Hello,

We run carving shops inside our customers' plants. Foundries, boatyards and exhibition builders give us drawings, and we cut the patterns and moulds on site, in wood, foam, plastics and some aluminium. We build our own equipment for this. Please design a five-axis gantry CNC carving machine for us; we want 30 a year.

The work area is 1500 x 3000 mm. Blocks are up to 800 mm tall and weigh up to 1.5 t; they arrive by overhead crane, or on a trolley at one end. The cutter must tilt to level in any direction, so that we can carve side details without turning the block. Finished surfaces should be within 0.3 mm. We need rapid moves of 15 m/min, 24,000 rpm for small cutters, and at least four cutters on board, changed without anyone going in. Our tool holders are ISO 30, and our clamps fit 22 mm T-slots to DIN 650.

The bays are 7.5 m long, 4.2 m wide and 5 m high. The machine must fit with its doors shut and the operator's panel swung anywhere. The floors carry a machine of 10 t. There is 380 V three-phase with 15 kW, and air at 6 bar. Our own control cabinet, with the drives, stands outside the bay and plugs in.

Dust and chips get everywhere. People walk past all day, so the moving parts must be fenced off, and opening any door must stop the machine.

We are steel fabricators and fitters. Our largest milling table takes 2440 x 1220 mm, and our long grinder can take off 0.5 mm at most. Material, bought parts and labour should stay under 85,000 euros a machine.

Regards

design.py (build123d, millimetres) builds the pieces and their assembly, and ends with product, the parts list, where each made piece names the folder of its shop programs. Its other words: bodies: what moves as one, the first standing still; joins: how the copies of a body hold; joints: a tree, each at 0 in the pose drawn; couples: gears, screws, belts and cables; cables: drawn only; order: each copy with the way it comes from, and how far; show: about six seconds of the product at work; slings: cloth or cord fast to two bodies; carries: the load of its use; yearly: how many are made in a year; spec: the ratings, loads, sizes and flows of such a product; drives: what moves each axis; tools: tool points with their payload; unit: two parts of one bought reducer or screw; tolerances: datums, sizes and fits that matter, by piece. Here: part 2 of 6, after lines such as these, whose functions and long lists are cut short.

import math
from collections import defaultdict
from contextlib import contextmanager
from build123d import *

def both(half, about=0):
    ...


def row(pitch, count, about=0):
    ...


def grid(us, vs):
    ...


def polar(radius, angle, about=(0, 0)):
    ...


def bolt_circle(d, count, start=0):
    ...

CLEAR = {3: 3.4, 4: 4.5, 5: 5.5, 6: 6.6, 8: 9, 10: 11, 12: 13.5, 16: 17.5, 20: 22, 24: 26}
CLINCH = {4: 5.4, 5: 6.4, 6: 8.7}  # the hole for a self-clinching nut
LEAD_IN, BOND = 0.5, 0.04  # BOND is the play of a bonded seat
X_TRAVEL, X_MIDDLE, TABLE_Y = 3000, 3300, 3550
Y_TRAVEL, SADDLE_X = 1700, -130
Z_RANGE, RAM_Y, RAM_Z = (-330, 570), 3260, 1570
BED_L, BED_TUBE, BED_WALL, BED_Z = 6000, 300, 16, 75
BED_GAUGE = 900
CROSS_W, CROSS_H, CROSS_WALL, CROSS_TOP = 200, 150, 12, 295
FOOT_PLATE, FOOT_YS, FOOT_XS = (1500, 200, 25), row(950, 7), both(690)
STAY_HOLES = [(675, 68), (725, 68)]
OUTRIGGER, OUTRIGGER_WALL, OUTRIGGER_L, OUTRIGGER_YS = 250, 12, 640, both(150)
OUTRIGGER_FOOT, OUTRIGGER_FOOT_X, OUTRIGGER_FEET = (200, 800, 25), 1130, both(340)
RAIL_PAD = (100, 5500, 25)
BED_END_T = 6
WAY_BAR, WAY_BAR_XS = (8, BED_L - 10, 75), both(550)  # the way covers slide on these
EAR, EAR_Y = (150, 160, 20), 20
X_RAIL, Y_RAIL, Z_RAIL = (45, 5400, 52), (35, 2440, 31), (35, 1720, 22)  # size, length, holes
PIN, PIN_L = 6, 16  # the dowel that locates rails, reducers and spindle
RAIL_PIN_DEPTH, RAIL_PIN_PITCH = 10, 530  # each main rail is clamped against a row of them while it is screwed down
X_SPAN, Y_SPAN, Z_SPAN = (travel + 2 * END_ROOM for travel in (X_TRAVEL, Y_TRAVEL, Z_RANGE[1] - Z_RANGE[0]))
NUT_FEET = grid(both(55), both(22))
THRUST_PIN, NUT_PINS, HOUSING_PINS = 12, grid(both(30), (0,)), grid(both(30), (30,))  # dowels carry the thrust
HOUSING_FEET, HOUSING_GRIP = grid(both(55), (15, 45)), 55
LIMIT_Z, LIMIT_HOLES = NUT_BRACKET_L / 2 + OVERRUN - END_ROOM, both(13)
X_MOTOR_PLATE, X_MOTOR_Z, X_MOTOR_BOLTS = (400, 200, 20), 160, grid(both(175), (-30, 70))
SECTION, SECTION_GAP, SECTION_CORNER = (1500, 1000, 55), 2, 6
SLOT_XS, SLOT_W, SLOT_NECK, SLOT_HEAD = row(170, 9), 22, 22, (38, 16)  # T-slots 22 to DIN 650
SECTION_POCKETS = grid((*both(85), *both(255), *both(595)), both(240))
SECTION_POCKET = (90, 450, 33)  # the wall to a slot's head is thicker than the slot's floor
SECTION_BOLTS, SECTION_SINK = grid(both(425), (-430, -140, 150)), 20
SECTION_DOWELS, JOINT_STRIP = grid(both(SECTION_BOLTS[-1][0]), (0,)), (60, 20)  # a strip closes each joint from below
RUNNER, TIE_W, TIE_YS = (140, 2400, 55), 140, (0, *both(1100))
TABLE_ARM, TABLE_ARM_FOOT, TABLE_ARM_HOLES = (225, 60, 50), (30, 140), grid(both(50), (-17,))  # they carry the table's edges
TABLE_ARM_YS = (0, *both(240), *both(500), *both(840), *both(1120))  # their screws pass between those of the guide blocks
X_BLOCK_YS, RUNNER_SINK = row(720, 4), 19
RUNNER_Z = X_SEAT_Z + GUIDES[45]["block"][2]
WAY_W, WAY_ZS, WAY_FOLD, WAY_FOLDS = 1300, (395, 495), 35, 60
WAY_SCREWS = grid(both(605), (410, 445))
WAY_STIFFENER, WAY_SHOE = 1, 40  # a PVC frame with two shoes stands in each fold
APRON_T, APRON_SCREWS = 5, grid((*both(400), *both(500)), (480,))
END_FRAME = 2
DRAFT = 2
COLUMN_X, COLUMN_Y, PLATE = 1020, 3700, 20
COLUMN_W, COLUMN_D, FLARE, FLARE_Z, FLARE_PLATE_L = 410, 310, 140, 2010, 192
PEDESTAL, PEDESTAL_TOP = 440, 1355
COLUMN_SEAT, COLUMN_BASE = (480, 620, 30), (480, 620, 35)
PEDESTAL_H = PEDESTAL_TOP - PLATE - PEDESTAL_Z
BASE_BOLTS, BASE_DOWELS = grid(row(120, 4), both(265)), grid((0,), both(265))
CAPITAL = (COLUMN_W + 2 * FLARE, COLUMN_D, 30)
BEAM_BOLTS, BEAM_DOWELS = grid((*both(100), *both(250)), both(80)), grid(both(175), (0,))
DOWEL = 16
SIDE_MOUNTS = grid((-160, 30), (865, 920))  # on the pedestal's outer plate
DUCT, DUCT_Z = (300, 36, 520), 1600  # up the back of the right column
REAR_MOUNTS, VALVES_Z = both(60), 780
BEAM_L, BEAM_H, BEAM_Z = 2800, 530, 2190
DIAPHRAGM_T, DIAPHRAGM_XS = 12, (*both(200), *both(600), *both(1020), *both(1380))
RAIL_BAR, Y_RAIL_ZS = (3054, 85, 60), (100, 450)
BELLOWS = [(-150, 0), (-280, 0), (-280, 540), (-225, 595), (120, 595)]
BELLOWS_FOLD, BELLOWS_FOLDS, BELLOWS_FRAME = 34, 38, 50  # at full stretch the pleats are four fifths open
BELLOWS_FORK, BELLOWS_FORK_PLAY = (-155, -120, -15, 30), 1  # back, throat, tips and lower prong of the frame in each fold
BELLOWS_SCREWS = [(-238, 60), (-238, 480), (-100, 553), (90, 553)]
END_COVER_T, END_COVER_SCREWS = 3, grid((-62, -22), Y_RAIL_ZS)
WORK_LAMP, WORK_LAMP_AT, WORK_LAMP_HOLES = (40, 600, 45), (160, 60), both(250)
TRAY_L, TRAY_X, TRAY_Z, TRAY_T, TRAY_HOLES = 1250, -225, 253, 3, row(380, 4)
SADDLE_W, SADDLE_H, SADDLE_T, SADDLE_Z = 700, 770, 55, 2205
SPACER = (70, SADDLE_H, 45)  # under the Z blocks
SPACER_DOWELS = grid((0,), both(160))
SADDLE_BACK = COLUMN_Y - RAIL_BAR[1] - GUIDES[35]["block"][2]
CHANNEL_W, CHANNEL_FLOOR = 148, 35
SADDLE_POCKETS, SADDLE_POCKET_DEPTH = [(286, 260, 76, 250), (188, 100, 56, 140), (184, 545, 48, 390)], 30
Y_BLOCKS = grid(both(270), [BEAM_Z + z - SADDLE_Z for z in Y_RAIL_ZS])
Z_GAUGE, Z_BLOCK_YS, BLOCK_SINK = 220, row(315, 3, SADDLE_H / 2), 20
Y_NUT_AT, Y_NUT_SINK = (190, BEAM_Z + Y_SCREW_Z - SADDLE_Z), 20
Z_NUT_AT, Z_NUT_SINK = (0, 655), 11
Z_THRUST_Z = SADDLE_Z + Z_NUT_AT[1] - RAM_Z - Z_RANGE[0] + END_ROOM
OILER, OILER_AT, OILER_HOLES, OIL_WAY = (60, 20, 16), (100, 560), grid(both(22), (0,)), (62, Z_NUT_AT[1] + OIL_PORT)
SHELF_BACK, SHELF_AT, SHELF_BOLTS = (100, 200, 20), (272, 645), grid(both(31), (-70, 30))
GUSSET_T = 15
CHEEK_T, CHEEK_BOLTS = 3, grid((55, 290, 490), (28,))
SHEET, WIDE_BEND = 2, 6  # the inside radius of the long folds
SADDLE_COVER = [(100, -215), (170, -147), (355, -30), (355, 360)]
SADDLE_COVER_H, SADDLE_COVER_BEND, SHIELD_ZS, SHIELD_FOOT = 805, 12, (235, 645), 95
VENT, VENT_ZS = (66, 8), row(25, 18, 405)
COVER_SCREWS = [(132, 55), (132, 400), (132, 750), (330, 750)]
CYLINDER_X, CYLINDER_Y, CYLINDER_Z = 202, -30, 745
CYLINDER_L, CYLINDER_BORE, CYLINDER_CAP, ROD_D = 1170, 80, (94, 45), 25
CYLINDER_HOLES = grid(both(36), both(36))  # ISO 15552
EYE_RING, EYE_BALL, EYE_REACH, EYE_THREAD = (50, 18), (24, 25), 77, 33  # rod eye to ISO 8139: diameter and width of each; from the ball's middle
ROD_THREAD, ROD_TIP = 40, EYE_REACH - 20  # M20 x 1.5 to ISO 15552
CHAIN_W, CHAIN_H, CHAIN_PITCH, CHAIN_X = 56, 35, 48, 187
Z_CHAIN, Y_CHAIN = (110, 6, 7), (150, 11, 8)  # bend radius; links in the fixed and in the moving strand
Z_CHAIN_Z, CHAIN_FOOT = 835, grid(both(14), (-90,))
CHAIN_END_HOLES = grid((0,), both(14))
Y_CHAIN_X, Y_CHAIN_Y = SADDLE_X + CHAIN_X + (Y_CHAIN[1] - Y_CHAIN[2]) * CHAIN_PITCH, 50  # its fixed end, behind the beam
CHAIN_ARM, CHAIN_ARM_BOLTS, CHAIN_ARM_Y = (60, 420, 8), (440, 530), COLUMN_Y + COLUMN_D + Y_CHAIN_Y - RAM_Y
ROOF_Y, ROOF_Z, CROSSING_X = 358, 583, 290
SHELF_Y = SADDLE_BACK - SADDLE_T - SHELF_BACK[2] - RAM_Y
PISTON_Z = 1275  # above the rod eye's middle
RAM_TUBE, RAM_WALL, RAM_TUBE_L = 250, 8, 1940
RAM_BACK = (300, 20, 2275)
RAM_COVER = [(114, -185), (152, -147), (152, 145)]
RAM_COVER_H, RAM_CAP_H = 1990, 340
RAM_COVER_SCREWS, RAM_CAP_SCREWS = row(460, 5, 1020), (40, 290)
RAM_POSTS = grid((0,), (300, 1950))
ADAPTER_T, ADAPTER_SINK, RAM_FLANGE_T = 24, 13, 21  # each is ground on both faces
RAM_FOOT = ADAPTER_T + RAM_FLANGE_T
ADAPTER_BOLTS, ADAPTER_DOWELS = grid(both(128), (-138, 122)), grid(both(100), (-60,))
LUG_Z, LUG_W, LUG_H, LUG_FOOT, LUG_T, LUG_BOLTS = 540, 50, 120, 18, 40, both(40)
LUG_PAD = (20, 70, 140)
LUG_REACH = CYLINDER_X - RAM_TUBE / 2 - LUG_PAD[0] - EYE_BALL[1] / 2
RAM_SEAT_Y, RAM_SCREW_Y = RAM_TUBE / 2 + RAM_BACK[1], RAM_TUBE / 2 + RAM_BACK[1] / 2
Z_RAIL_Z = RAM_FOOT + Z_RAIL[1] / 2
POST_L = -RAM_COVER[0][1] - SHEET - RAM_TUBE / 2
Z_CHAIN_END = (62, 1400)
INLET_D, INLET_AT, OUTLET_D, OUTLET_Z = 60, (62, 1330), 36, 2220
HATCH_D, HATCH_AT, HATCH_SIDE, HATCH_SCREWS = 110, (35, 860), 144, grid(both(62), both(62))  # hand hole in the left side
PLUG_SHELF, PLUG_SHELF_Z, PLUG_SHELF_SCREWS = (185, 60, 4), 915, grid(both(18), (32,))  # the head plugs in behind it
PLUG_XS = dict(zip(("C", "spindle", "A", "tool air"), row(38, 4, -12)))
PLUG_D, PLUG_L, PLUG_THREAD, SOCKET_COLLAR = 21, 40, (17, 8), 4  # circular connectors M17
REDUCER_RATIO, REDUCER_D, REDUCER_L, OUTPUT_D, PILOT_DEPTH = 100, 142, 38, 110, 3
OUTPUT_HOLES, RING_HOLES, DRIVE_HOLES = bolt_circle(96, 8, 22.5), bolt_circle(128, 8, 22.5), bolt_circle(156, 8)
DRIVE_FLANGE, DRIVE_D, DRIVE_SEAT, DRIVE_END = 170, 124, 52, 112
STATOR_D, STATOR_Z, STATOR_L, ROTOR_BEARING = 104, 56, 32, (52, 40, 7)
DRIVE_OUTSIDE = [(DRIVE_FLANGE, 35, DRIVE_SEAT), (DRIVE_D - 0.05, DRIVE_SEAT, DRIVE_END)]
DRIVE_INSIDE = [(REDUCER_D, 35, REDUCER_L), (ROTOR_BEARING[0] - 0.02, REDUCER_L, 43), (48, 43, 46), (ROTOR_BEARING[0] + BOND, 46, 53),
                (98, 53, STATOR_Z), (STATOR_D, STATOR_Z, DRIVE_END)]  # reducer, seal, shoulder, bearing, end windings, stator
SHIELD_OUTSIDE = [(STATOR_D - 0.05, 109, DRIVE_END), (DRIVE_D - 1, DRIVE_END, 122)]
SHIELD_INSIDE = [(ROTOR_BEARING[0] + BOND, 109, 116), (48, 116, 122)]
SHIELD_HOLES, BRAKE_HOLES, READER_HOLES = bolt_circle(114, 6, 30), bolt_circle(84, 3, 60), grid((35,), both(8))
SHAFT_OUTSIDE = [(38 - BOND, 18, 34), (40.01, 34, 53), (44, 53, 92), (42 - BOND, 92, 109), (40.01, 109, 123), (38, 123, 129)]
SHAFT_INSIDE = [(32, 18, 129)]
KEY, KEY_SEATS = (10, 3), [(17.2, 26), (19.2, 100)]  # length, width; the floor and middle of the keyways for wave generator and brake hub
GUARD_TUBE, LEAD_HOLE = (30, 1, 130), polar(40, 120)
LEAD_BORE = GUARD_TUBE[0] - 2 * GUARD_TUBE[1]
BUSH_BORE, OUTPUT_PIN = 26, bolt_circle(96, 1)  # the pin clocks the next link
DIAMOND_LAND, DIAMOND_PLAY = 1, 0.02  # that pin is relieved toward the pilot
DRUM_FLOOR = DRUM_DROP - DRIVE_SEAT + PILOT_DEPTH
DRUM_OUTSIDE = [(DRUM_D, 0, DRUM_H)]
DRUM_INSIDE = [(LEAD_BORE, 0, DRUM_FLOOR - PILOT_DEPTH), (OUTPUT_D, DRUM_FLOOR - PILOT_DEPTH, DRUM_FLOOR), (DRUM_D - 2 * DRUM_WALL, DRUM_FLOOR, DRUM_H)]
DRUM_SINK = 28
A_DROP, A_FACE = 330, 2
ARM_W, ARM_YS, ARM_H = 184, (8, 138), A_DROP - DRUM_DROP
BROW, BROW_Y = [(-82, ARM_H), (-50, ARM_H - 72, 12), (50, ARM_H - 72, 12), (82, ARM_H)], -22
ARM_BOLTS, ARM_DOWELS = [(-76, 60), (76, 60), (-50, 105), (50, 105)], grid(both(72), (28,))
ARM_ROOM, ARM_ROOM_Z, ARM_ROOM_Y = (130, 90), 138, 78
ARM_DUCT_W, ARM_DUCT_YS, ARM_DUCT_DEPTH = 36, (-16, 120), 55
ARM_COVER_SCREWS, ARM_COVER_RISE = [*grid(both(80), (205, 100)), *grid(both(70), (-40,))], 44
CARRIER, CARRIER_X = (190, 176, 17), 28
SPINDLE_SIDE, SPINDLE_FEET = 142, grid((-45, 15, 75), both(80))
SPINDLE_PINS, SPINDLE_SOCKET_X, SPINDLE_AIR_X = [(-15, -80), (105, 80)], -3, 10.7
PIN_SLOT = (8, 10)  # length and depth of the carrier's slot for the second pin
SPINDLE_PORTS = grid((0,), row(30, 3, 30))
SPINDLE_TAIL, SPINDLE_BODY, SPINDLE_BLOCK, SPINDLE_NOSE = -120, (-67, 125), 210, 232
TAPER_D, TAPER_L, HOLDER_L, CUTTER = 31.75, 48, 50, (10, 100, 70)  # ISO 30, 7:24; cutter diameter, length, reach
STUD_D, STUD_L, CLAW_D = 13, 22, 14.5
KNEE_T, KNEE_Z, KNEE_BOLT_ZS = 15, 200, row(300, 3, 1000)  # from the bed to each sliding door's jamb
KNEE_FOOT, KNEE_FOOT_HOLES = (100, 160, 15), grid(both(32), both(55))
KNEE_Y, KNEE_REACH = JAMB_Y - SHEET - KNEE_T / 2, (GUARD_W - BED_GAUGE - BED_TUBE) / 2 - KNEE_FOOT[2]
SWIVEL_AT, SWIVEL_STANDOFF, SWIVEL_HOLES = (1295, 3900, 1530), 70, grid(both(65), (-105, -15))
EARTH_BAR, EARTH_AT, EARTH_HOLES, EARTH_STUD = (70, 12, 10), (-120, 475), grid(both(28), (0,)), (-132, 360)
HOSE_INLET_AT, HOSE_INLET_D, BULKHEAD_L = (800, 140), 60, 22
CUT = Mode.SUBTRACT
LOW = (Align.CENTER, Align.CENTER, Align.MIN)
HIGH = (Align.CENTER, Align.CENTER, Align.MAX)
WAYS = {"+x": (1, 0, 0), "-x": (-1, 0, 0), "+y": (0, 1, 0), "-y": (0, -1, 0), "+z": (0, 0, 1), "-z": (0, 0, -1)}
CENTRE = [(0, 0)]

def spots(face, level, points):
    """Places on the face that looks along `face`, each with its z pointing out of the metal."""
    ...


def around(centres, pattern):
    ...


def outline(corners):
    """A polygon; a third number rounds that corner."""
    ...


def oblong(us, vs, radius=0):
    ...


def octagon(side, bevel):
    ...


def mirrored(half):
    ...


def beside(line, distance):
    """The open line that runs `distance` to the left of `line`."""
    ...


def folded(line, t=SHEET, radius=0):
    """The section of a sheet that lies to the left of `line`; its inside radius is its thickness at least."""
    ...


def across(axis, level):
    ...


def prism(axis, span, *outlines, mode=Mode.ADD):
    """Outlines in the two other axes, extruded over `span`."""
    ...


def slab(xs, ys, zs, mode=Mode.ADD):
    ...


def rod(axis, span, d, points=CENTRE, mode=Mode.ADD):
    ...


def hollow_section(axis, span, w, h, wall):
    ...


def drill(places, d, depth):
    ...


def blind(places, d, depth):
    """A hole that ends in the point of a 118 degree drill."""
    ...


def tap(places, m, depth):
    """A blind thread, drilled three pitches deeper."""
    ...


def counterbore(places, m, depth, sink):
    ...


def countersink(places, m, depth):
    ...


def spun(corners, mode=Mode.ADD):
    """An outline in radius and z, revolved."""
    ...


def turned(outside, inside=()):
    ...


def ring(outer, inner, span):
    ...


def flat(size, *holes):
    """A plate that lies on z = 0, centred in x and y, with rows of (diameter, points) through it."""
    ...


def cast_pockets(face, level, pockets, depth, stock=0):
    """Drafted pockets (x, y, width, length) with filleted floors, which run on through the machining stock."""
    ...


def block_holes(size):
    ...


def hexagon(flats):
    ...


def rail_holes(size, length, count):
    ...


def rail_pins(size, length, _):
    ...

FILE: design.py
# Bed


def make_bed_tube():
    with BuildPart() as piece:
        hollow_section("y", both(BED_L / 2), BED_TUBE, BED_TUBE, BED_WALL)
        knee = around([(KNEE_Y - X_MIDDLE, KNEE_Z - BED_Z - BED_TUBE / 2)], KNEE_FOOT_HOLES)
        drill(spots("+x", BED_TUBE / 2, knee), 12, BED_TUBE)  # serves left or right
    return piece.part


def make_cross_tube():
    with BuildPart() as piece:
        hollow_section("x", both((BED_GAUGE - BED_TUBE) / 2), CROSS_W, CROSS_H, CROSS_WALL)
    return piece.part


def make_outrigger():
    with BuildPart() as piece:
        hollow_section("x", both(OUTRIGGER_L / 2), OUTRIGGER, OUTRIGGER, OUTRIGGER_WALL)
    return piece.part


def make_foot_plate():
    return flat(FOOT_PLATE, (24, grid(FOOT_XS, (0,))), (10, STAY_HOLES + [(-x, -y) for x, y in STAY_HOLES]))


def make_outrigger_foot():
    return flat(OUTRIGGER_FOOT, (24, grid((0,), OUTRIGGER_FEET)))


def make_rail_pad():
    with BuildPart() as piece:
        add(flat(RAIL_PAD, (12, rail_holes(*X_RAIL))))
        blind(spots("+z", RAIL_PAD[2], [(-x, y) for x, y in rail_pins(*X_RAIL)]), PIN, RAIL_PIN_DEPTH + 2)
    return piece.part


def make_way_bar():
    return flat(WAY_BAR)


def make_column_seat():
    return flat(COLUMN_SEAT, (24, BASE_BOLTS), (DOWEL, BASE_DOWELS))


def make_motor_ear():
    """From the X motor's axis."""
    inner = (BED_GAUGE - BED_TUBE) / 2
    with BuildPart() as piece:
        slab((inner - EAR[0], inner), both(EAR[1] / 2, EAR_Y), both(EAR[2] / 2))
        drill(spots("+z", EAR[2] / 2, [p for p in X_MOTOR_BOLTS if p[0] > 0]), 12, EAR[2])
    return piece.part


def make_bed_end_plate():
    with BuildPart() as piece:
        prism("y", (0, BED_END_T), oblong(both(WAY_W / 2), (BED_Z, WAY_ZS[1]), 6))
        drill(spots("-y", 0, WAY_SCREWS), 5, BED_END_T)
        drill(spots("-y", 0, grid(both(BED_GAUGE / 2), (BED_Z + 50,))), 30, BED_END_T)  # vents
    return piece.part


def make_levelling_foot():
    with BuildPart() as piece:
        spun([(0, 0), (60, 0), (60, 14), (25, 26), (12, 26), (12, 110), (0, 110)])
        prism("z", (26, 40), hexagon(36))
    return piece.part


# Table


def section_places():
    return [Pos(0, -SECTION[1], 0) * Rot(0, 0, 180), Location(), Pos(0, SECTION[1], 0)]


def table_runner(side):
    t = RUNNER[2]
    xs = (side * (SECTION_BOLTS[-1][0] - BED_GAUGE / 2),)
    bolt_ys, dowel_ys = (sorted({round((place * Pos(*p)).position.Y) for place in section_places() for p in holes}) for holes in (SECTION_BOLTS, SECTION_DOWELS))
    with BuildPart() as piece:
        Box(*RUNNER, align=LOW)
        counterbore(spots("+z", t, around(grid((0,), X_BLOCK_YS), block_holes(45))), 12, t, RUNNER_SINK)
        tap(spots("+z", t, grid(xs, bolt_ys)), 16, 26)
        blind(spots("+z", t, grid(xs, dowel_ys)), THRUST_PIN, 22)
        for face, y in zip(("-y", "+y"), both(RUNNER[1] / 2)):
            tap(spots(face, y, [(x - BED_GAUGE / 2, z - RUNNER_Z) for x, z in APRON_SCREWS if x > 0]), 5, 10)
        tap(spots("+x" if side > 0 else "-x", side * RUNNER[0] / 2, around([(y, t) for y in TABLE_ARM_YS], TABLE_ARM_HOLES)), 16, 32)
    return piece.part


def make_left_table_runner():
    return table_runner(-1)


def make_right_table_runner():
    return table_runner(1)


def make_table_arm():
    """From the runner's outer face, under the table sections."""
    (reach, w, h), (t, foot) = TABLE_ARM, TABLE_ARM_FOOT
    with BuildPart() as piece:
        prism("z", (-h, 0), [(0, -foot / 2), (t, -foot / 2), (t, -w / 2, 6), (reach, -w / 2),
                             (reach, w / 2), (t, w / 2, 6), (t, foot / 2), (0, foot / 2)])
        drill(spots("+x", t, TABLE_ARM_HOLES), CLEAR[16], t)
    return piece.part


def make_table_tie():
    t = RUNNER[2]
    with BuildPart() as piece:
        Box(BED_GAUGE - RUNNER[0], TIE_W, t, align=LOW)
        counterbore(spots("+z", t, NUT_FEET), 12, t, RUNNER_SINK)
        drill(spots("+z", t, NUT_PINS), THRUST_PIN, t)
    return piece.part


def make_joint_strip():
    return flat((BED_GAUGE - RUNNER[0], *JOINT_STRIP))


def make_table_section():
    w, length, t = SECTION
    with BuildPart() as piece:
        with BuildSketch(Plane(origin=(0, 0, t), x_dir=(1, 0, 0), z_dir=(0, 0, -1))):
            RectangleRounded(w, length - SECTION_GAP, SECTION_CORNER)
        extrude(amount=t, taper=DRAFT)
        cast_pockets("-z", 0, [(*at, *SECTION_POCKET[:2]) for at in SECTION_POCKETS], SECTION_POCKET[2])
        with Locations(*[(x, 0, t) for x in SLOT_XS]):
            Box(SLOT_W, length, SLOT_NECK, align=HIGH, mode=CUT)
        with Locations(*[(x, 0, t - SLOT_NECK) for x in SLOT_XS]):
            Box(SLOT_HEAD[0], length, SLOT_HEAD[1], align=HIGH, mode=CUT)
        counterbore(spots("+z", t, SECTION_BOLTS), 16, t, SECTION_SINK)
        drill(spots("+z", t, SECTION_DOWELS), THRUST_PIN, t)
    return piece.part


def way_line():
    return mirrored([(WAY_W / 2, WAY_ZS[1]), (WAY_W / 2, WAY_ZS[0])])[::-1]


def way_frame():
    inner = WAY_W / 2 - WAY_FOLD - 22
    return way_line() + mirrored([(inner, WAY_ZS[1] - WAY_FOLD - 5), (inner, WAY_ZS[0])])


def make_apron():
    with BuildPart() as piece:
        prism("y", (0, APRON_T), way_frame())
        drill(spots("+y", APRON_T, WAY_SCREWS), 5, APRON_T)
        countersink(spots("+y", APRON_T, APRON_SCREWS), 5, APRON_T)
    return piece.part


def bellows(axis, length, line, depth, folds, frame, screws):
    """Pleats of coated fabric to the left of `line`, between two end frames."""
    crest, root = (outline(beside(line, d) + beside(line, d + 1.2)[::-1]) for d in (0, depth))
    levels = row((length - 2 * END_FRAME) / (2 * folds), 2 * folds + 1, length / 2)
    with BuildPart() as piece:
        loft([(across(axis, level) * (crest if k % 2 else root)).face() for k, level in enumerate(levels)], ruled=True)
        for level in (END_FRAME, length):
            prism(axis, (level - END_FRAME, level), frame)
            drill(spots("+" + axis, level, screws), CLEAR[5], END_FRAME)
    return piece.part


def way_length(side):
    return BED_L / 2 - RUNNER[1] / 2 - APRON_T - side * (TABLE_Y - X_MIDDLE)


def way_bellows(side):
    length, root = way_length(side), WAY_ZS[1] - WAY_FOLD - 1
    shoes = [p for x in WAY_BAR_XS for p in around([(x, 0)], mirrored([(WAY_SHOE / 2, BED_Z + BED_TUBE + WAY_BAR[2]), (WAY_SHOE / 2, root)]))]
    frame = outline(shoes + mirrored([(WAY_W / 2 - 0.9, WAY_ZS[1] - 0.9), (WAY_W / 2 - 0.9, root)])[::-1])
    crests = row((length - 2 * END_FRAME) / WAY_FOLDS, WAY_FOLDS, length / 2)
    with BuildPart() as piece:
        add(bellows("y", length, way_line(), WAY_FOLD, WAY_FOLDS, way_frame(), WAY_SCREWS))
        extrude([(across("y", y) * frame).face() for y in crests], WAY_STIFFENER / 2, both=True)
    return piece.part


def make_front_way_bellows():
    return way_bellows(-1)


def make_rear_way_bellows():
    return way_bellows(1)


# Columns. An upright plate lies on z = 0 with its lower edge on y = 0


def upright(w, h, *holes):
    with BuildPart() as piece:
        slab(both(w / 2), (0, h), (0, PLATE))
        for d, points in holes:
            drill(spots("+z", PLATE, points), d, PLATE)
    return piece.part


def stiffener(w, h, t):
    """A diaphragm with its corners cut away for the seams."""
    with BuildPart() as piece:
        with BuildSketch() as shape:
            Rectangle(w, h)
            chamfer(shape.vertices(), 20)
            RectangleRounded(w - 140, h - 140, 50, mode=CUT)
        extrude(amount=t / 2, both=True)
    return piece.part


def make_column_base():
    return flat(COLUMN_BASE, (CLEAR[24], BASE_BOLTS), (DOWEL, BASE_DOWELS))


def make_pedestal_front():
    return upright(PEDESTAL, PEDESTAL_H)


def make_pedestal_rear():
    return upright(PEDESTAL, PEDESTAL_H, (8, grid(REAR_MOUNTS, (VALVES_Z,))))


def make_pedestal_inner():
    return upright(PEDESTAL - 2 * PLATE, PEDESTAL_H)


def make_pedestal_outer():
    return upright(PEDESTAL - 2 * PLATE, PEDESTAL_H, (12, SIDE_MOUNTS), (8, [EARTH_STUD]))


def make_pedestal_diaphragm():
    return stiffener(PEDESTAL - 2 * PLATE, PEDESTAL - 2 * PLATE, DIAPHRAGM_T)


def make_pedestal_deck():
    return flat((PEDESTAL, PEDESTAL, PLATE), (120, [(0, -60)]))


def make_column_face():
    top, flare = BEAM_Z - CAPITAL[2] - PEDESTAL_TOP, FLARE_Z - PEDESTAL_TOP
    with BuildPart() as piece:
        prism("z", (0, PLATE), mirrored([(COLUMN_W / 2, 0), (COLUMN_W / 2, flare), (CAPITAL[0] / 2, flare + FLARE), (CAPITAL[0] / 2, top)]))
    return piece.part


def make_column_side():
    return upright(COLUMN_D - 2 * PLATE, FLARE_Z - PEDESTAL_TOP)


def make_column_arm_side():
    centre = SWIVEL_AT[1] - COLUMN_Y - COLUMN_D / 2, SWIVEL_AT[2] - PEDESTAL_TOP
    return upright(COLUMN_D - 2 * PLATE, FLARE_Z - PEDESTAL_TOP, (10, around([centre], SWIVEL_HOLES)))


def make_column_diaphragm():
    return stiffener(COLUMN_W - 2 * PLATE, COLUMN_D - 2 * PLATE, DIAPHRAGM_T)


def make_flare_plate():
    return upright(COLUMN_D - 2 * PLATE, FLARE_PLATE_L)


def make_column_capital():
    return flat(CAPITAL, (20, BEAM_BOLTS), (DOWEL, BEAM_DOWELS))


def make_cable_duct():
    w, depth, length = DUCT
    with BuildPart() as piece:
        prism("z", (0, length), folded(mirrored([(w / 2, depth), (w / 2, 0)])[::-1]))
    return piece.part


# Beam


def on_columns(pattern):
    return around(grid(both(COLUMN_X), (0,)), pattern)


def make_beam_bottom():
    lamp = grid([WORK_LAMP_AT[0] + x for x in WORK_LAMP_HOLES], (WORK_LAMP_AT[1] + 32 - COLUMN_D / 2,))
    return flat((BEAM_L, COLUMN_D, PLATE), (CLEAR[20], on_columns(BEAM_BOLTS)), (DOWEL, on_columns(BEAM_DOWELS)), (6, lamp))


def make_beam_top():
    return flat((BEAM_L, COLUMN_D, PLATE), (44, on_columns(BEAM_BOLTS + BEAM_DOWELS)))  # key, reamer and drift reach the columns through these


def make_beam_front():
    return upright(BEAM_L, BEAM_H - 2 * PLATE)


def make_beam_rear():
    return upright(BEAM_L, BEAM_H - 2 * PLATE, (6, grid([TRAY_X + x for x in TRAY_HOLES], (TRAY_Z - 25 - PLATE,))))


def make_beam_diaphragm():
    return stiffener(COLUMN_D - 2 * PLATE, BEAM_H - 2 * PLATE, DIAPHRAGM_T)


def make_rail_bar():
    length, depth, h = RAIL_BAR
    with BuildPart() as piece:
        slab(both(length / 2), (-depth, 0), both(h / 2))
        tap(spots("-y", -depth, [p[::-1] for p in rail_holes(*Y_RAIL)]), 8, 16)
        blind(spots("-y", -depth, [p[::-1] for p in rail_pins(*Y_RAIL)]), PIN, RAIL_PIN_DEPTH + 2)
        for face, x in zip(("-x", "+x"), both(length / 2)):
            tap(spots(face, x, [(y, 0) for y, z in END_COVER_SCREWS[::2]]), 5, 12)
    return piece.part


def make_beam_end_cover():
    with BuildPart() as piece:
        prism("x", both(END_COVER_T / 2), [*BELLOWS[1:], (BELLOWS[-1][0], 0)])
        drill(spots("+x", END_COVER_T / 2, END_COVER_SCREWS), CLEAR[5], END_COVER_T)
        drill(spots("+x", END_COVER_T / 2, BELLOWS_SCREWS), CLINCH[5], END_COVER_T)
    return piece.part


def beam_bellows_length(side):
    return RAIL_BAR[0] / 2 - SADDLE_W / 2 - CHEEK_T - side * SADDLE_X


def beam_bellows(side):
    """A PVC frame stands in each fold, and rides on the upper rail bar with its fork."""
    line, length, (back, throat, tip, prong) = BELLOWS[::-1], beam_bellows_length(side), BELLOWS_FORK
    under, over = both(RAIL_BAR[2] / 2, Y_RAIL_ZS[1])
    (end, root), *inner = beside(line, BELLOWS_FOLD + 1)
    fork = [(end, root), (tip, root), (tip, over), (throat, over), (throat, under - BELLOWS_FORK_PLAY), (tip, under - BELLOWS_FORK_PLAY),
            (tip, under - prong), (back, under - prong), (back, root)]
    frame = outline(fork + inner + beside(line, 0.9)[::-1])
    crests = row((length - 2 * END_FRAME) / BELLOWS_FOLDS, BELLOWS_FOLDS, length / 2)
    with BuildPart() as piece:
        add(bellows("x", length, line, BELLOWS_FOLD, BELLOWS_FOLDS, line + beside(line, BELLOWS_FRAME)[::-1], BELLOWS_SCREWS))
        extrude([(across("x", x) * frame).face() for x in crests], WAY_STIFFENER / 2, both=True)
    return piece.part


def make_left_beam_bellows():
    return beam_bellows(-1)


def make_right_beam_bellows():
    return beam_bellows(1)


def make_work_lamp():
    d, length, drop = WORK_LAMP
    with BuildPart() as piece:
        rod("x", both(length / 2), d, [(0, -drop)])
        for x in WORK_LAMP_HOLES:
            prism("x", both(10, x), [(-8, 0), (-8, -drop), (8, -drop), (8, -4), (42, -4), (42, 0)])
        drill(spots("+z", 0, grid(WORK_LAMP_HOLES, (32,))), CLEAR[6], 4)
    return piece.part


def tray_holes():
    return spots("+z", 0, [(Y_CHAIN_X - along - TRAY_X, Y_CHAIN_Y + side) for side, along in CHAIN_FOOT])


def make_chain_tray():
    with BuildPart() as piece:
        prism("x", both(TRAY_L / 2), folded([(100, 40), (100, 0), (0, 0), (0, -45)], TRAY_T))
        drill(spots("-y", 0, grid(TRAY_HOLES, (-25,))), CLEAR[6], TRAY_T)
        drill(tray_holes(), CLINCH[6], TRAY_T)
    return piece.part


def cable_chain(radius, fixed, moving):
    """The fixed strand rises along z from the origin and the bow turns toward -y."""
    bow, top = round(math.pi * radius / CHAIN_PITCH), fixed * CHAIN_PITCH
    pins = [(0, k * CHAIN_PITCH) for k in range(fixed)] + [polar(radius, 180 * k / bow, (-radius, top)) for k in range(bow)]
    pins += [(-2 * radius, top - k * CHAIN_PITCH) for k in range(moving + 1)]
    links = [Pos((a[0] + b[0]) / 2, (a[1] + b[1]) / 2) * Rot(0, 0, math.degrees(math.atan2(b[1] - a[1], b[0] - a[0]))) for a, b in zip(pins, pins[1:])]
    with BuildPart() as piece:
        with BuildSketch(Plane.YZ.offset(-CHAIN_W / 2), Plane.YZ.offset(CHAIN_W / 2 - 4)):
            with Locations(*links):
                Rectangle(CHAIN_PITCH, CHAIN_H - 12)
                Rectangle(CHAIN_PITCH - 12, CHAIN_H)
            with Locations(*pins):
                Circle(CHAIN_H / 2 - 4)
        extrude(amount=4)
        with BuildSketch(Plane.YZ):
            with Locations(*links), GridLocations(1, CHAIN_H - 3, 1, 2):
                Rectangle(CHAIN_PITCH - 20, 3)
        extrude(amount=CHAIN_W / 2, both=True)
        slab(both(CHAIN_W / 2), (CHAIN_H / 2, CHAIN_H / 2 + 3), (-105, 36))
        drill(spots("+y", CHAIN_H / 2 + 3, CHAIN_FOOT), CLEAR[6], 3)
    return piece.part


def make_y_cable_chain():
    return cable_chain(*Y_CHAIN)


def make_z_cable_chain():
    return cable_chain(*Z_CHAIN)


def chain_end(t):
    with BuildPart() as piece:
        Box(50, 50, t, align=LOW)
        countersink(spots("+z", t, CHAIN_END_HOLES), 5, t)
    return piece.part


def make_y_chain_end():
    return chain_end(6)


def make_z_chain_end():
    return chain_end(6)


# Saddle


def saddle_pockets():
    return [(side * x, y, w, length) for side in (-1, 1) for x, y, w, length in SADDLE_POCKETS]


def z_block_holes():
    return around(grid(both(Z_GAUGE / 2), Z_BLOCK_YS), block_holes(35))


def y_nut_holes(pattern=NUT_FEET):
    return around([Y_NUT_AT], [p[::-1] for p in pattern])


def make_saddle():
    with BuildPart() as piece:
        slab(both(SADDLE_W / 2), (0, SADDLE_H), (0, SADDLE_T))
        slab(both(CHANNEL_W / 2), (0, SADDLE_H), (CHANNEL_FLOOR, SADDLE_T), mode=CUT)
        cast_pockets("+z", SADDLE_T, saddle_pockets(), SADDLE_POCKET_DEPTH)
        counterbore(spots("+z", SADDLE_T, around(Y_BLOCKS, block_holes(35))), 8, SADDLE_T, BLOCK_SINK)
        counterbore(spots("+z", SADDLE_T, y_nut_holes()), 10, SADDLE_T, Y_NUT_SINK)
        counterbore(spots("-z", 0, z_block_holes()), 8, SADDLE_T, BLOCK_SINK)
        counterbore(spots("-z", 0, around([Z_NUT_AT], NUT_FEET)), 10, CHANNEL_FLOOR, Z_NUT_SINK)
        drill(spots("-z", 0, y_nut_holes(NUT_PINS) + around([Z_NUT_AT], NUT_PINS)), THRUST_PIN, SADDLE_T)
        drill(spots("-z", 0, [OIL_WAY]), 8, CHANNEL_FLOOR)
        blind(spots("+z", SADDLE_T, around(grid(both(Z_GAUGE / 2), (SADDLE_H / 2,)), SPACER_DOWELS)), THRUST_PIN, 18)
        tap(spots("-z", 0, around([OILER_AT], OILER_HOLES)), 5, 12)
        tap(spots("+z", SADDLE_T, around(grid(both(SHELF_AT[0]), SHELF_AT[1:]), SHELF_BOLTS)), 12, 24)
        tap(spots("-z", 0, around([(CHAIN_X, Z_CHAIN_Z)], CHAIN_FOOT)), 6, 12)
        for face, x in zip(("-x", "+x"), both(SADDLE_W / 2)):
            tap(spots(face, x, CHEEK_BOLTS), 6, 12)
    return piece.part


def make_oil_distributor():
    return flat(OILER, (CLEAR[5], OILER_HOLES))


def make_block_spacer():
    with BuildPart() as piece:
        add(flat(SPACER, (CLEAR[8], around([(0, y - SADDLE_H / 2) for y in Z_BLOCK_YS], block_holes(35)))))
        drill(spots("+z", SPACER[2], SPACER_DOWELS), THRUST_PIN, SPACER[2])
    return piece.part


def make_shelf_back():
    return flat(SHELF_BACK, (CLEAR[12], SHELF_BOLTS))


def make_cylinder_shelf():
    """From the cylinder's axis; it reaches round the cable chain."""
    (inner, outer), back = both(SHELF_BACK[0] / 2, SHELF_AT[0] - CYLINDER_X), SHELF_Y - CYLINDER_Y
    with BuildPart() as piece:
        prism("z", both(PLATE / 2), [(-47, -50), (53, -50), (outer, 10), (outer, back), (inner, back), (inner, 52, 10), (-47, 52)])
        drill(spots("+z", PLATE / 2, CENTRE), 46, PLATE)
        drill(spots("+z", PLATE / 2, CYLINDER_HOLES), CLEAR[10], PLATE)
    return piece.part


def make_shelf_gusset():
    drop = SHELF_BACK[1] - PLATE
    with BuildPart() as piece:
        prism("x", both(GUSSET_T / 2), [(0, -15), (-15, 0), (-265, 0), (-265, -20), (-20, -drop), (0, -drop)])
    return piece.part


def make_cylinder_barrel():
    span = CYLINDER_CAP[1], CYLINDER_L - CYLINDER_CAP[1]
    with BuildPart() as piece:
        rod("z", span, CYLINDER_BORE + 7)
        rod("z", span, 12, bolt_circle(95, 4, 45))  # tie rods
        rod("z", span, CYLINDER_BORE, mode=CUT)
    return piece.part


def make_cylinder_head():
    side, t = CYLINDER_CAP
    with BuildPart() as piece:
        prism("z", (0, t), oblong(both(side / 2), both(side / 2), 10))
        rod("z", (-18, 0), 45)
        rod("z", (-18, t), ROD_D + 0.1, mode=CUT)
        drill(spots("-z", 0, CYLINDER_HOLES), 10, 18)
        drill(spots("+x", side / 2, [(0, t / 2)]), 10, 22)  # air port, open to the rod side
        drill(spots("+z", t, [(30, 0)]), 8, t / 2)
    return piece.part


def make_cylinder_cap():
    side, t = CYLINDER_CAP
    with BuildPart() as piece:
        prism("z", (0, t), oblong(both(side / 2), both(side / 2), 10))
        drill(spots("+z", t, CYLINDER_HOLES), 13, 8)
        drill(spots("+y", side / 2, [(0, t / 2)]), 10, 22)  # breather
        drill(spots("-z", 0, [(0, 30)]), 8, t / 2)
    return piece.part


def make_cylinder_rod():
    """From the rod eye's middle."""
    shoulder = ROD_TIP + ROD_THREAD
    with BuildPart() as piece:
        turned([(20, ROD_TIP, shoulder), (ROD_D, shoulder, PISTON_Z), (CYLINDER_BORE - 0.1, PISTON_Z, PISTON_Z + 40)])
    return piece.part


def make_rod_eye():
    (d, w), neck, collar = EYE_RING, EYE_RING[0] / 2, EYE_REACH - 12
    with BuildPart() as piece:
        spun([(0, neck - 6), (w / 2 - 1, neck - 6), (13.75, neck + 8), (13.75, collar), (0, collar)])
        prism("z", (collar, EYE_REACH), hexagon(30))
        rod("x", both(w / 2), d)
        rod("x", both(EYE_BALL[1] / 2), EYE_BALL[0])
        rod("x", both(EYE_BALL[1] / 2), 20, mode=CUT)
        drill(spots("+z", EYE_REACH, CENTRE), 20, EYE_THREAD)
    return piece.part


def from_beam(points):
    """Points of the beam's section, measured from the ram's middle and the saddle's lower edge."""
    return around([(COLUMN_Y - RAM_Y, BEAM_Z - SADDLE_Z)], points)


def make_saddle_cheek():
    (back, bottom), (front, _), _, _, (rear, _) = from_beam(BELLOWS)
    top = SADDLE_COVER_H - 5
    with BuildPart() as piece:
        prism("x", both(CHEEK_T / 2), [(110, 0), (front, 0), (front, bottom), (back, bottom), (back, ROOF_Z - 58), (rear, ROOF_Z - 58),
                                       (rear, ROOF_Z), (ROOF_Y, ROOF_Z), (ROOF_Y, top), (110, top)])
        drill(spots("+x", CHEEK_T / 2, COVER_SCREWS + from_beam(BELLOWS_SCREWS)), CLINCH[5], CHEEK_T)
        drill(spots("+x", CHEEK_T / 2, [(SADDLE_BACK - RAM_Y - z, y) for y, z in CHEEK_BOLTS]), CLEAR[6], CHEEK_T)
    return piece.part


def make_saddle_roof():
    rear = from_beam(BELLOWS)[-1][0]
    with BuildPart() as piece:
        prism("x", both(SADDLE_W / 2), folded([(rear, ROOF_Z), (ROOF_Y, ROOF_Z), (ROOF_Y, SADDLE_COVER_H - 5)], CHEEK_T))
        prism("y", both(10, ROOF_Y), oblong(both(35, CROSSING_X), (745, 830), 8), mode=CUT)  # cable notch
        drill(spots("+z", ROOF_Z, grid((CHAIN_X,), CHAIN_ARM_BOLTS)), CLINCH[6], CHEEK_T)
    return piece.part


def make_chain_arm():
    """From the moving end of the beam's cable chain."""
    w, length, t = CHAIN_ARM
    with BuildPart() as piece:
        slab(both(w / 2), (30 - length, 30), (0, t))
        drill(spots("+z", t, CHAIN_END_HOLES), 5, t)
        drill(spots("+z", t, [(0, y - CHAIN_ARM_Y) for y in CHAIN_ARM_BOLTS]), CLEAR[6], t)
    return piece.part


def make_saddle_cover():
    low, high = SHIELD_ZS
    with BuildPart() as piece:
        prism("z", (0, SADDLE_COVER_H), folded(mirrored(SADDLE_COVER), radius=SADDLE_COVER_BEND))
        for span in ((0, low), (high, SADDLE_COVER_H)):
            slab(both(SADDLE_COVER[0][0]), both(10, SADDLE_COVER[0][1]), span, mode=CUT)
        slab(both(SADDLE_W), (from_beam(BELLOWS)[1][0] - 3, SADDLE_COVER[-1][1]), (0, ROOF_Z + 3), mode=CUT)
        for side in (-1, 1):
            a, b, c = (Vector(side * x, y) for x, y in SADDLE_COVER[:3])
            bevel, wing = (Plane(p, x_dir=q - p, z_dir=(q - p).cross(Vector(0, 0, 1))) for p, q in ((a, b), (b, c)))
            reach = (b - a).length - 5
            with BuildSketch(bevel):
                Polygon((-8, 0), (reach, 0), (reach, SHIELD_FOOT), (8, low), (-8, low), align=None)
                Polygon((-8, high), (8, high), (reach, SADDLE_COVER_H - 60), (reach, SADDLE_COVER_H), (-8, SADDLE_COVER_H), align=None)
            extrude(amount=10, both=True, mode=CUT)
            with BuildSketch(wing):
                with Locations(*grid(((c - b).length / 2,), VENT_ZS)):
                    SlotOverall(*VENT)
            extrude(amount=10, both=True, mode=CUT)
        drill(spots("+x", SADDLE_W, COVER_SCREWS), CLEAR[5], 2 * SADDLE_W)
    return piece.part


# Ram


def ram_end():
    """The outline just inside the ram's cover."""
    return beside(mirrored(RAM_COVER), SHEET + 1)


def plug_shelf_screws():
    return around([(HATCH_AT[0], PLUG_SHELF_Z)], PLUG_SHELF_SCREWS)


def make_ram_tube():
    with BuildPart() as piece:
        hollow_section("z", (RAM_FOOT, RAM_FOOT + RAM_TUBE_L), RAM_TUBE, RAM_TUBE, RAM_WALL)
        drill(spots("+x", RAM_TUBE / 2, [INLET_AT]), INLET_D, RAM_WALL)
        drill(spots("-y", -RAM_TUBE / 2, RAM_POSTS), 5, RAM_WALL)
        for d, points in ((HATCH_D, [HATCH_AT]), (5, around([HATCH_AT], HATCH_SCREWS)), (CLEAR[5], plug_shelf_screws())):
            drill(spots("-x", -RAM_TUBE / 2, points), d, RAM_WALL)
    return piece.part


def make_ram_hatch():
    with BuildPart() as piece:
        prism("z", (0, SHEET), oblong(both(HATCH_SIDE / 2), both(HATCH_SIDE / 2), 8))
        drill(spots("+z", SHEET, HATCH_SCREWS), CLEAR[5], SHEET)
    return piece.part


def make_plug_shelf():
    """From its underside."""
    (length, w, t), wall = PLUG_SHELF, RAM_WALL - RAM_TUBE / 2
    with BuildPart() as piece:
        prism("y", both(w / 2), folded([(wall, 45), (wall, 0), (wall + length, 0)], t))
        drill(spots("-x", wall, PLUG_SHELF_SCREWS), 5, t)
        drill(spots("-z", 0, grid(PLUG_XS.values(), (0,))), 16.5, t)
    return piece.part


def bulkhead():
    """The collar and the M16 neck of a fitting that hangs under z = 0."""
    prism("z", (-SOCKET_COLLAR, 0), hexagon(22))
    rod("z", (0, BULKHEAD_L), 16)


def socket_nose(place):
    """The thread for a plug's coupling nut, and the keyed recess for its contacts."""
    d, length = PLUG_THREAD
    with Locations(place):
        Cylinder(d / 2, length, align=LOW)
        Cylinder(6, length, align=LOW, mode=CUT)
    with Locations(place * Pos(6, 0, 0)):
        Box(2, 2, length, align=LOW)


def make_head_socket():
    with BuildPart() as piece:
        bulkhead()
        socket_nose(*spots("-z", -SOCKET_COLLAR, CENTRE))
    return piece.part


def make_head_plug():
    with BuildPart() as piece:
        turned([(PLUG_D, 0, 16), (PLUG_D - 2, 16, PLUG_L)])
        drill(spots("-z", 0, CENTRE), *PLUG_THREAD)
    return piece.part

def make_air_union():
    with BuildPart() as piece:
        bulkhead()
        rod("z", (-12, -SOCKET_COLLAR), 13)
        rod("z", (-12, BULKHEAD_L), 6, mode=CUT)
    return piece.part


def make_ram_back_plate():
    """Its rail seat is y = 0."""
    w, t, length = RAM_BACK
    ends = (Z_THRUST_Z, 1), (Z_THRUST_Z - Z_SPAN, -1)
    with BuildPart() as piece:
        slab(both(w / 2), (-t, 0), (RAM_FOOT, RAM_FOOT + length))
        drill(spots("+y", 0, around(grid(both(Z_GAUGE / 2), (Z_RAIL_Z,)), rail_holes(*Z_RAIL))), 8, t)
        blind(spots("+y", 0, around(grid(both(Z_GAUGE / 2), (Z_RAIL_Z,)), rail_pins(*Z_RAIL))), PIN, RAIL_PIN_DEPTH + 2)
        drill(spots("+y", 0, [(x, at + way * z) for at, way in ends for x, z in HOUSING_FEET]), 10, t)
        drill(spots("+y", 0, around([(0, Z_THRUST_Z)], HOUSING_PINS)), THRUST_PIN, t)
        drill(spots("+y", 0, [(0, OUTLET_Z)]), OUTLET_D, t)
        tap(spots("+y", 0, [(x, at + way * LIMIT_Z) for at, way in ends for x in LIMIT_HOLES]), 4, 10)
        for face, x in zip(("-x", "+x"), both(w / 2)):
            tap(spots(face, x, grid((-t / 2,), [*RAM_COVER_SCREWS, *(RAM_COVER_H + z for z in RAM_CAP_SCREWS)])), 5, 10)
    return piece.part


def make_ram_flange():
    with BuildPart() as piece:
        prism("z", (0, RAM_FLANGE_T), ram_end())
        for d, points in ((150, CENTRE), (12, ADAPTER_BOLTS), (8, ADAPTER_DOWELS)):
            drill(spots("+z", RAM_FLANGE_T, points), d, RAM_FLANGE_T)
    return piece.part


def make_lug_pad():
    with BuildPart() as piece:
        Box(*LUG_PAD, align=(Align.MIN, Align.CENTER, Align.CENTER))
        drill(spots("+x", LUG_PAD[0], grid((0,), LUG_BOLTS)), 12, LUG_PAD[0])
    return piece.part


def lug_outline():
    return [(0, -LUG_H / 2), (LUG_FOOT, -LUG_H / 2), (LUG_FOOT, -LUG_T / 2, 11), (LUG_REACH, -LUG_T / 2),
            (LUG_REACH, LUG_T / 2), (LUG_FOOT, LUG_T / 2, 11), (LUG_FOOT, LUG_H / 2), (0, LUG_H / 2)]


def make_rod_lug():
    with BuildPart() as piece:
        prism("y", both(LUG_W / 2), lug_outline())
        drill(spots("+x", LUG_FOOT, grid((0,), LUG_BOLTS)), CLEAR[12], LUG_FOOT)
        drill(spots("+x", LUG_REACH, CENTRE), 20, LUG_REACH)
    return piece.part


def hexagon_post(length):
    with BuildPart() as piece:
        prism("z", (0, length), hexagon(10))
        rod("z", (-7, 0), 5)
        drill(spots("+z", length, CENTRE), 5, 12)
    return piece.part


def make_cover_post():
    return hexagon_post(POST_L)


def z_chain_holes():
    return spots("+x", RAM_COVER[-1][0], around([Z_CHAIN_END], [p[::-1] for p in CHAIN_END_HOLES]))


def make_ram_cover():
    half = RAM_COVER[-1][0]
    with BuildPart() as piece:
        prism("z", (0, RAM_COVER_H - 1), folded(mirrored(RAM_COVER), radius=WIDE_BEND))
        drill(spots("+x", half, grid((RAM_SCREW_Y,), RAM_COVER_SCREWS)), CLEAR[5], 2 * half)
        drill(spots("-y", RAM_COVER[0][1], RAM_POSTS), CLEAR[5], SHEET)
        prism("x", both(half), oblong(both(LUG_W / 2 + 2, CYLINDER_Y), both(LUG_H / 2 + 2, LUG_Z), 2), mode=CUT)
        prism("x", (half - SHEET, half), oblong((INLET_AT[0] - 35, half + 30), both(35, INLET_AT[1]), 20), mode=CUT)  # it comes off past the cables
        prism("x", (-half, SHEET - half), oblong(*(both(HATCH_SIDE / 2 + 3, v) for v in HATCH_AT), 10), mode=CUT)
        drill(z_chain_holes(), CLINCH[5], SHEET)
    return piece.part


def make_ram_cap():
    half = RAM_COVER[-1][0]
    with BuildPart() as piece:
        prism("z", (0, RAM_CAP_H), folded(mirrored(RAM_COVER), radius=WIDE_BEND))
        drill(spots("+x", half, grid((RAM_SCREW_Y,), RAM_CAP_SCREWS)), CLEAR[5], 2 * half)
    return piece.part


def make_ram_lid():
    line = beside(mirrored(RAM_COVER), SHEET + 0.2)
    with BuildPart() as piece:
        prism("z", (-SHEET, 0), [line[0], *[(*p, WIDE_BEND) for p in line[1:-1]], line[-1]])
    return piece.part


# Rotary drive


def make_drive_housing():
    with BuildPart() as piece:
        turned(DRIVE_OUTSIDE, DRIVE_INSIDE)
        drill(spots("-z", DRIVE_OUTSIDE[0][1], DRIVE_HOLES), CLEAR[6], DRIVE_SEAT - DRIVE_OUTSIDE[0][1])
        tap(spots("-z", REDUCER_L, RING_HOLES), 5, 9)
        tap(spots("+z", DRIVE_END, SHIELD_HOLES), 4, 12)
    return piece.part


def make_drive_shield():
    start, end = SHIELD_OUTSIDE[0][1], SHIELD_OUTSIDE[-1][2]
    with BuildPart() as piece:
        turned(SHIELD_OUTSIDE, SHIELD_INSIDE)
        drill(spots("+z", end, SHIELD_HOLES + BRAKE_HOLES), CLEAR[4], end - start)
        drill(spots("+z", end, [LEAD_HOLE]), 9, end - start)
        tap(spots("+z", end, READER_HOLES), 3, 7)
    return piece.part


def key_places():
    return [Plane((0, floor, z), x_dir=(0, 0, 1), z_dir=(0, 1, 0)).location for floor, z in KEY_SEATS]


def make_shaft_key():
    with BuildPart() as piece:
        with BuildSketch():
            SlotOverall(*KEY)
        extrude(amount=KEY[1])
    return piece.part


def make_rotor_shaft():
    with BuildPart() as piece:
        turned(SHAFT_OUTSIDE, SHAFT_INSIDE)
        with BuildSketch(*key_places()):
            SlotOverall(*KEY)
        extrude(amount=KEY[1], mode=CUT)
    return piece.part


def make_guard_tube():
    d, wall, length = GUARD_TUBE
    return ring(d - BOND, d - 2 * wall, (0, length))


def make_cable_bush():
    """Its rounded collar covers the edge of a bore that the leads pass."""
    inner, seat, collar = BUSH_BORE / 2, LEAD_BORE / 2 + 0.02, GUARD_TUBE[0] / 2 + 0.5
    with BuildPart() as piece:
        spun([(inner, -12), (seat - LEAD_IN, -12), (seat, -11), (seat, 0), (collar, 0), (collar, 2.5), (inner, 2.5, 2)])
    return piece.part


def make_reducer_ring():
    with BuildPart() as piece:
        turned([(REDUCER_D - 0.04, 8, REDUCER_L)], [(OUTPUT_D + 0.1, 8, REDUCER_L)])
        counterbore(spots("-z", 8, RING_HOLES), 5, REDUCER_L - 8, 7.5)
    return piece.part


def make_reducer_output():
    with BuildPart() as piece:
        turned([(OUTPUT_D - 0.04, 0, REDUCER_L - 1)], [(GUARD_TUBE[0], 0, 14), (81, 14, REDUCER_L - 1)])
        drill(spots("-z", 0, OUTPUT_HOLES), 6, 15)
        drill(spots("-z", 0, OUTPUT_PIN), PIN, PIN_L / 2)
    return piece.part


def make_diamond_pin():
    """Its lands lie along y: it clocks a link, and leaves the centring to the pilot."""
    head = PIN_L / 2, PIN_L
    relief = [(PIN, PIN / 2), (DIAMOND_LAND / 2, PIN / 2), (PIN / 3, 0), (DIAMOND_LAND / 2, -PIN / 2), (PIN, -PIN / 2)]
    with BuildPart() as piece:
        turned([(PIN, 0, head[0]), (PIN - DIAMOND_PLAY, *head)])
        prism("z", head, relief, [(-u, -v) for u, v in relief], mode=CUT)
    return piece.part


def hub_keyway(floor, span):
    slab(both(KEY[1] / 2), (floor, floor + KEY[1] + 0.2), span, mode=CUT)


def make_wave_generator():
    seat, *span = SHAFT_OUTSIDE[0]
    with BuildPart() as piece:
        turned([(80.8, *span)], [(seat + BOND, *span)])
        hub_keyway(KEY_SEATS[0][0], span)
    return piece.part


def make_stator():
    return ring(STATOR_D - 0.06, 62, (STATOR_Z, STATOR_Z + STATOR_L))


def make_rotor():
    return ring(61, 44.06, (STATOR_Z + 3, STATOR_Z + STATOR_L - 3))


def make_rotor_bearing_outer():
    return ring(ROTOR_BEARING[0], 46.1, (0, ROTOR_BEARING[2]))


def make_rotor_bearing_inner():
    return ring(46, ROTOR_BEARING[1], (0, ROTOR_BEARING[2]))


def make_lip_seal():
    with BuildPart() as piece:
        spun([(26, 0), (26, 4), (24.5, 4), (24.5, 1.2), (22, 1.2), (20.6, 3.4), (20, 3), (21.2, 0)])
    return piece.part


def make_brake_magnet():
    with BuildPart() as piece:
        turned([(96, *SHAFT_OUTSIDE[3][1:])], [(56, *SHAFT_OUTSIDE[3][1:])])
        drill(spots("+z", SHAFT_OUTSIDE[3][2], BRAKE_HOLES), 4, 10)
        drill(spots("+z", SHAFT_OUTSIDE[3][2], [LEAD_HOLE]), 9, 20)
    return piece.part


def make_brake_hub():
    seat, start, end = SHAFT_OUTSIDE[3]
    with BuildPart() as piece:
        turned([(55.6, start, end - 2), (45.6, end - 2, end)], [(seat + BOND, start, end)])
        hub_keyway(KEY_SEATS[1][0], (start, end - 3))
    return piece.part


def make_encoder_ring():
    return ring(54, 38.04, SHAFT_OUTSIDE[-1][1:])


def make_encoder_reader():
    with BuildPart() as piece:
        slab((27.4, 40), both(13), (0, 6))
        drill(spots("+z", 6, READER_HOLES), CLEAR[3], 6)
    return piece.part


# Head


def make_head_adapter():
    with BuildPart() as piece:
        prism("z", (0, ADAPTER_T), ram_end())
        rod("z", (0, ADAPTER_T), DRIVE_D, mode=CUT)
        chamfer(piece.edges().filter_by(GeomType.CIRCLE).sort_by(Axis.Z)[0], LEAD_IN)
        tap(spots("-z", 0, DRIVE_HOLES), 6, 15)
        counterbore(spots("-z", 0, ADAPTER_BOLTS), 12, ADAPTER_T, ADAPTER_SINK)
        drill(spots("-z", 0, ARM_BOLTS), 18, ADAPTER_T)  # the arm's screws and their key pass here
        drill(spots("-z", 0, ADAPTER_DOWELS), 8, ADAPTER_T)
    return piece.part


def make_head_drum():
    with BuildPart() as piece:
        turned(DRUM_OUTSIDE, DRUM_INSIDE)
        counterbore(spots("-z", 0, OUTPUT_HOLES), 6, DRUM_FLOOR, DRUM_SINK)
        drill(spots("-z", 0, ARM_BOLTS), CLEAR[10], DRUM_FLOOR)
        drill(spots("-z", 0, ARM_DOWELS), 8, DRUM_FLOOR)
        blind(spots("+z", DRUM_FLOOR - PILOT_DEPTH, OUTPUT_PIN), PIN, PIN_L / 2 + 2)
    return piece.part


def arm_outline(inset=0):
    """The arm seen along the A axis."""
    radius = ARM_W / 2 - inset
    with BuildSketch() as shape:
        Circle(radius)
        Rectangle(2 * radius, ARM_H - inset, align=(Align.CENTER, Align.MIN))
    return shape.sketch


def arm_room():
    return oblong(both(ARM_ROOM[0] / 2), both(ARM_ROOM[1] / 2, ARM_ROOM_Z), 14)


def arm_duct():
    return oblong(both(ARM_DUCT_W / 2), ARM_DUCT_YS, 14)


def make_head_arm():
    front, back = ARM_YS
    seat = A_FACE + DRIVE_SEAT
    with BuildPart() as piece:
        extrude((across("y", back) * arm_outline()).faces(), back - front)
        prism("y", (BROW_Y, front), BROW)
        rod("y", (front, seat), DRIVE_FLANGE + 2, mode=CUT)
        rod("y", (seat, back), DRIVE_D, mode=CUT)
        prism("y", (ARM_ROOM_Y, back), arm_room(), mode=CUT)
        prism("z", (ARM_H - ARM_DUCT_DEPTH, ARM_H), arm_duct(), mode=CUT)
        tap(spots("-y", seat, DRIVE_HOLES), 6, 16)
        tap(spots("+z", ARM_H, ARM_BOLTS), 10, 24)
        blind(spots("+z", ARM_H, ARM_DOWELS), 8, 16)
        tap(spots("+y", back, ARM_COVER_SCREWS), 4, 12)
    return piece.part


def make_arm_cover():
    """Hollow, so that the spindle's leads can bend into the A shaft."""
    with BuildPart() as piece:
        extrude(arm_outline(1).faces(), 3)
        for inset, rise, mode in ((0, ARM_COVER_RISE, Mode.ADD), (3, ARM_COVER_RISE - 3, CUT)):
            loft([arm_outline(18 + inset).face(), (Pos(0, 0, rise) * arm_outline(48 + inset)).face()], mode=mode)
        drill(spots("+z", 3, ARM_COVER_SCREWS), CLEAR[4], 3)
    return piece.part


def spindle_pin_slot():
    first, second = (Vector(p) for p in SPINDLE_PINS)
    with BuildSketch() as shape, Locations(second):
        SlotOverall(PIN_SLOT[0], PIN, rotation=math.degrees(math.atan2(second.Y - first.Y, second.X - first.X)))
    return across("y", 0) * shape.sketch


def make_spindle_carrier():
    """The spindle lies on y = 0."""
    (w, h, t), slot = CARRIER, spindle_pin_slot()
    with BuildPart() as piece:
        slab(both(w / 2, CARRIER_X), (0, t), both(h / 2))
        rod("y", (t - PILOT_DEPTH, t), OUTPUT_D, mode=CUT)
        rod("y", (0, t), LEAD_BORE, mode=CUT)
        counterbore(spots("-y", 0, OUTPUT_HOLES), 6, t, 6.5)
        drill(spots("-y", 0, SPINDLE_FEET), 8, t)
        drill(spots("-y", 0, SPINDLE_PINS[:1] + [(-x, z) for x, z in OUTPUT_PIN]), PIN, t)
        extrude(slot, PIN_SLOT[1], dir=WAYS["+y"], mode=CUT)
    return piece.part


def spindle_socket():
    return spots("+y", SPINDLE_SIDE / 2, [(0, SPINDLE_SOCKET_X)])[0]


def spindle_pin_holes():
    return spots("+y", SPINDLE_SIDE / 2, [(-z, x) for x, z in SPINDLE_PINS])


def make_spindle_body():
    """The spindle's parts lie along z, from the A axis toward the nose, with the foot toward +y."""
    half = SPINDLE_SIDE / 2
    with BuildPart() as piece:
        prism("z", SPINDLE_BODY, octagon(SPINDLE_SIDE, 8))
        slab(both(CARRIER[1] / 2), (half - 12, half), SPINDLE_BODY)
        for x in both(42):
            slab(both(2, x), (-half, 2 - half), SPINDLE_BODY, mode=CUT)
        rod("z", SPINDLE_BODY, 14, bolt_circle(160, 4, 45), mode=CUT)  # air ducts
        rod("z", (-40, SPINDLE_BODY[1]), 50.2, mode=CUT)
        drill(spots("+y", half, [p[::-1] for p in SPINDLE_FEET]), CLEAR[8], 12)
        drill(spindle_pin_holes(), PIN, 12)
        prism("x", (-half - 12, -half), *[around([port], hexagon(14)) for port in SPINDLE_PORTS])  # capped air ports
        socket_nose(spindle_socket())
    return piece.part


def make_spindle_front():
    with BuildPart() as piece:
        prism("z", (SPINDLE_BODY[1], SPINDLE_BODY[1] + 12), octagon(SPINDLE_SIDE - 14, 30))
        prism("z", (SPINDLE_BODY[1] + 12, SPINDLE_BLOCK), octagon(SPINDLE_SIDE, 8))
        spun([(0, SPINDLE_BLOCK), (62, SPINDLE_BLOCK), (48, SPINDLE_NOSE - 4), (0, SPINDLE_NOSE - 4)])
        rod("z", (SPINDLE_BODY[1], SPINDLE_NOSE), 50.1, mode=CUT)
    return piece.part


def make_spindle_fan_cover():
    with BuildPart() as piece:
        loft([(Pos(0, 0, z) * outline(octagon(side, bevel))).face() for z, side, bevel in ((SPINDLE_TAIL, 90, 22), (SPINDLE_BODY[0], 138, 10))])
        rod("z", (SPINDLE_TAIL, SPINDLE_TAIL + 6), 12, bolt_circle(52, 8), mode=CUT)
    return piece.part


def taper(face, d):
    """The ISO 30 cone behind a gauge line at `face`, and the pull stud or its room."""
    end = face - TAPER_L
    return [(0, end - STUD_L), (d / 2, end - STUD_L), (d / 2, end), (TAPER_D / 2 - TAPER_L * 7 / 48, end), (TAPER_D / 2, face)]


def make_drawbar_claw():
    """Four sprung jaws that close on the pull stud."""
    start = SPINDLE_NOSE - TAPER_L - STUD_L
    with BuildPart() as piece:
        add(ring(CLAW_D, STUD_D - 0.08, (start, start + STUD_L - 2)))
        with Locations((0, 0, start + 4)), PolarLocations(CLAW_D / 2, 4):
            Box(8, 1.5, STUD_L, align=LOW, mode=CUT)
    return piece.part


def make_spindle_shaft():
    with BuildPart() as piece:
        spun([*taper(SPINDLE_NOSE, CLAW_D), (25, SPINDLE_NOSE), (25, -38), (0, -38)])
    return piece.part


def vee_groove(radius, z=0):
    return [(radius, z - 3), (radius - 3, z), (radius, z + 3)]
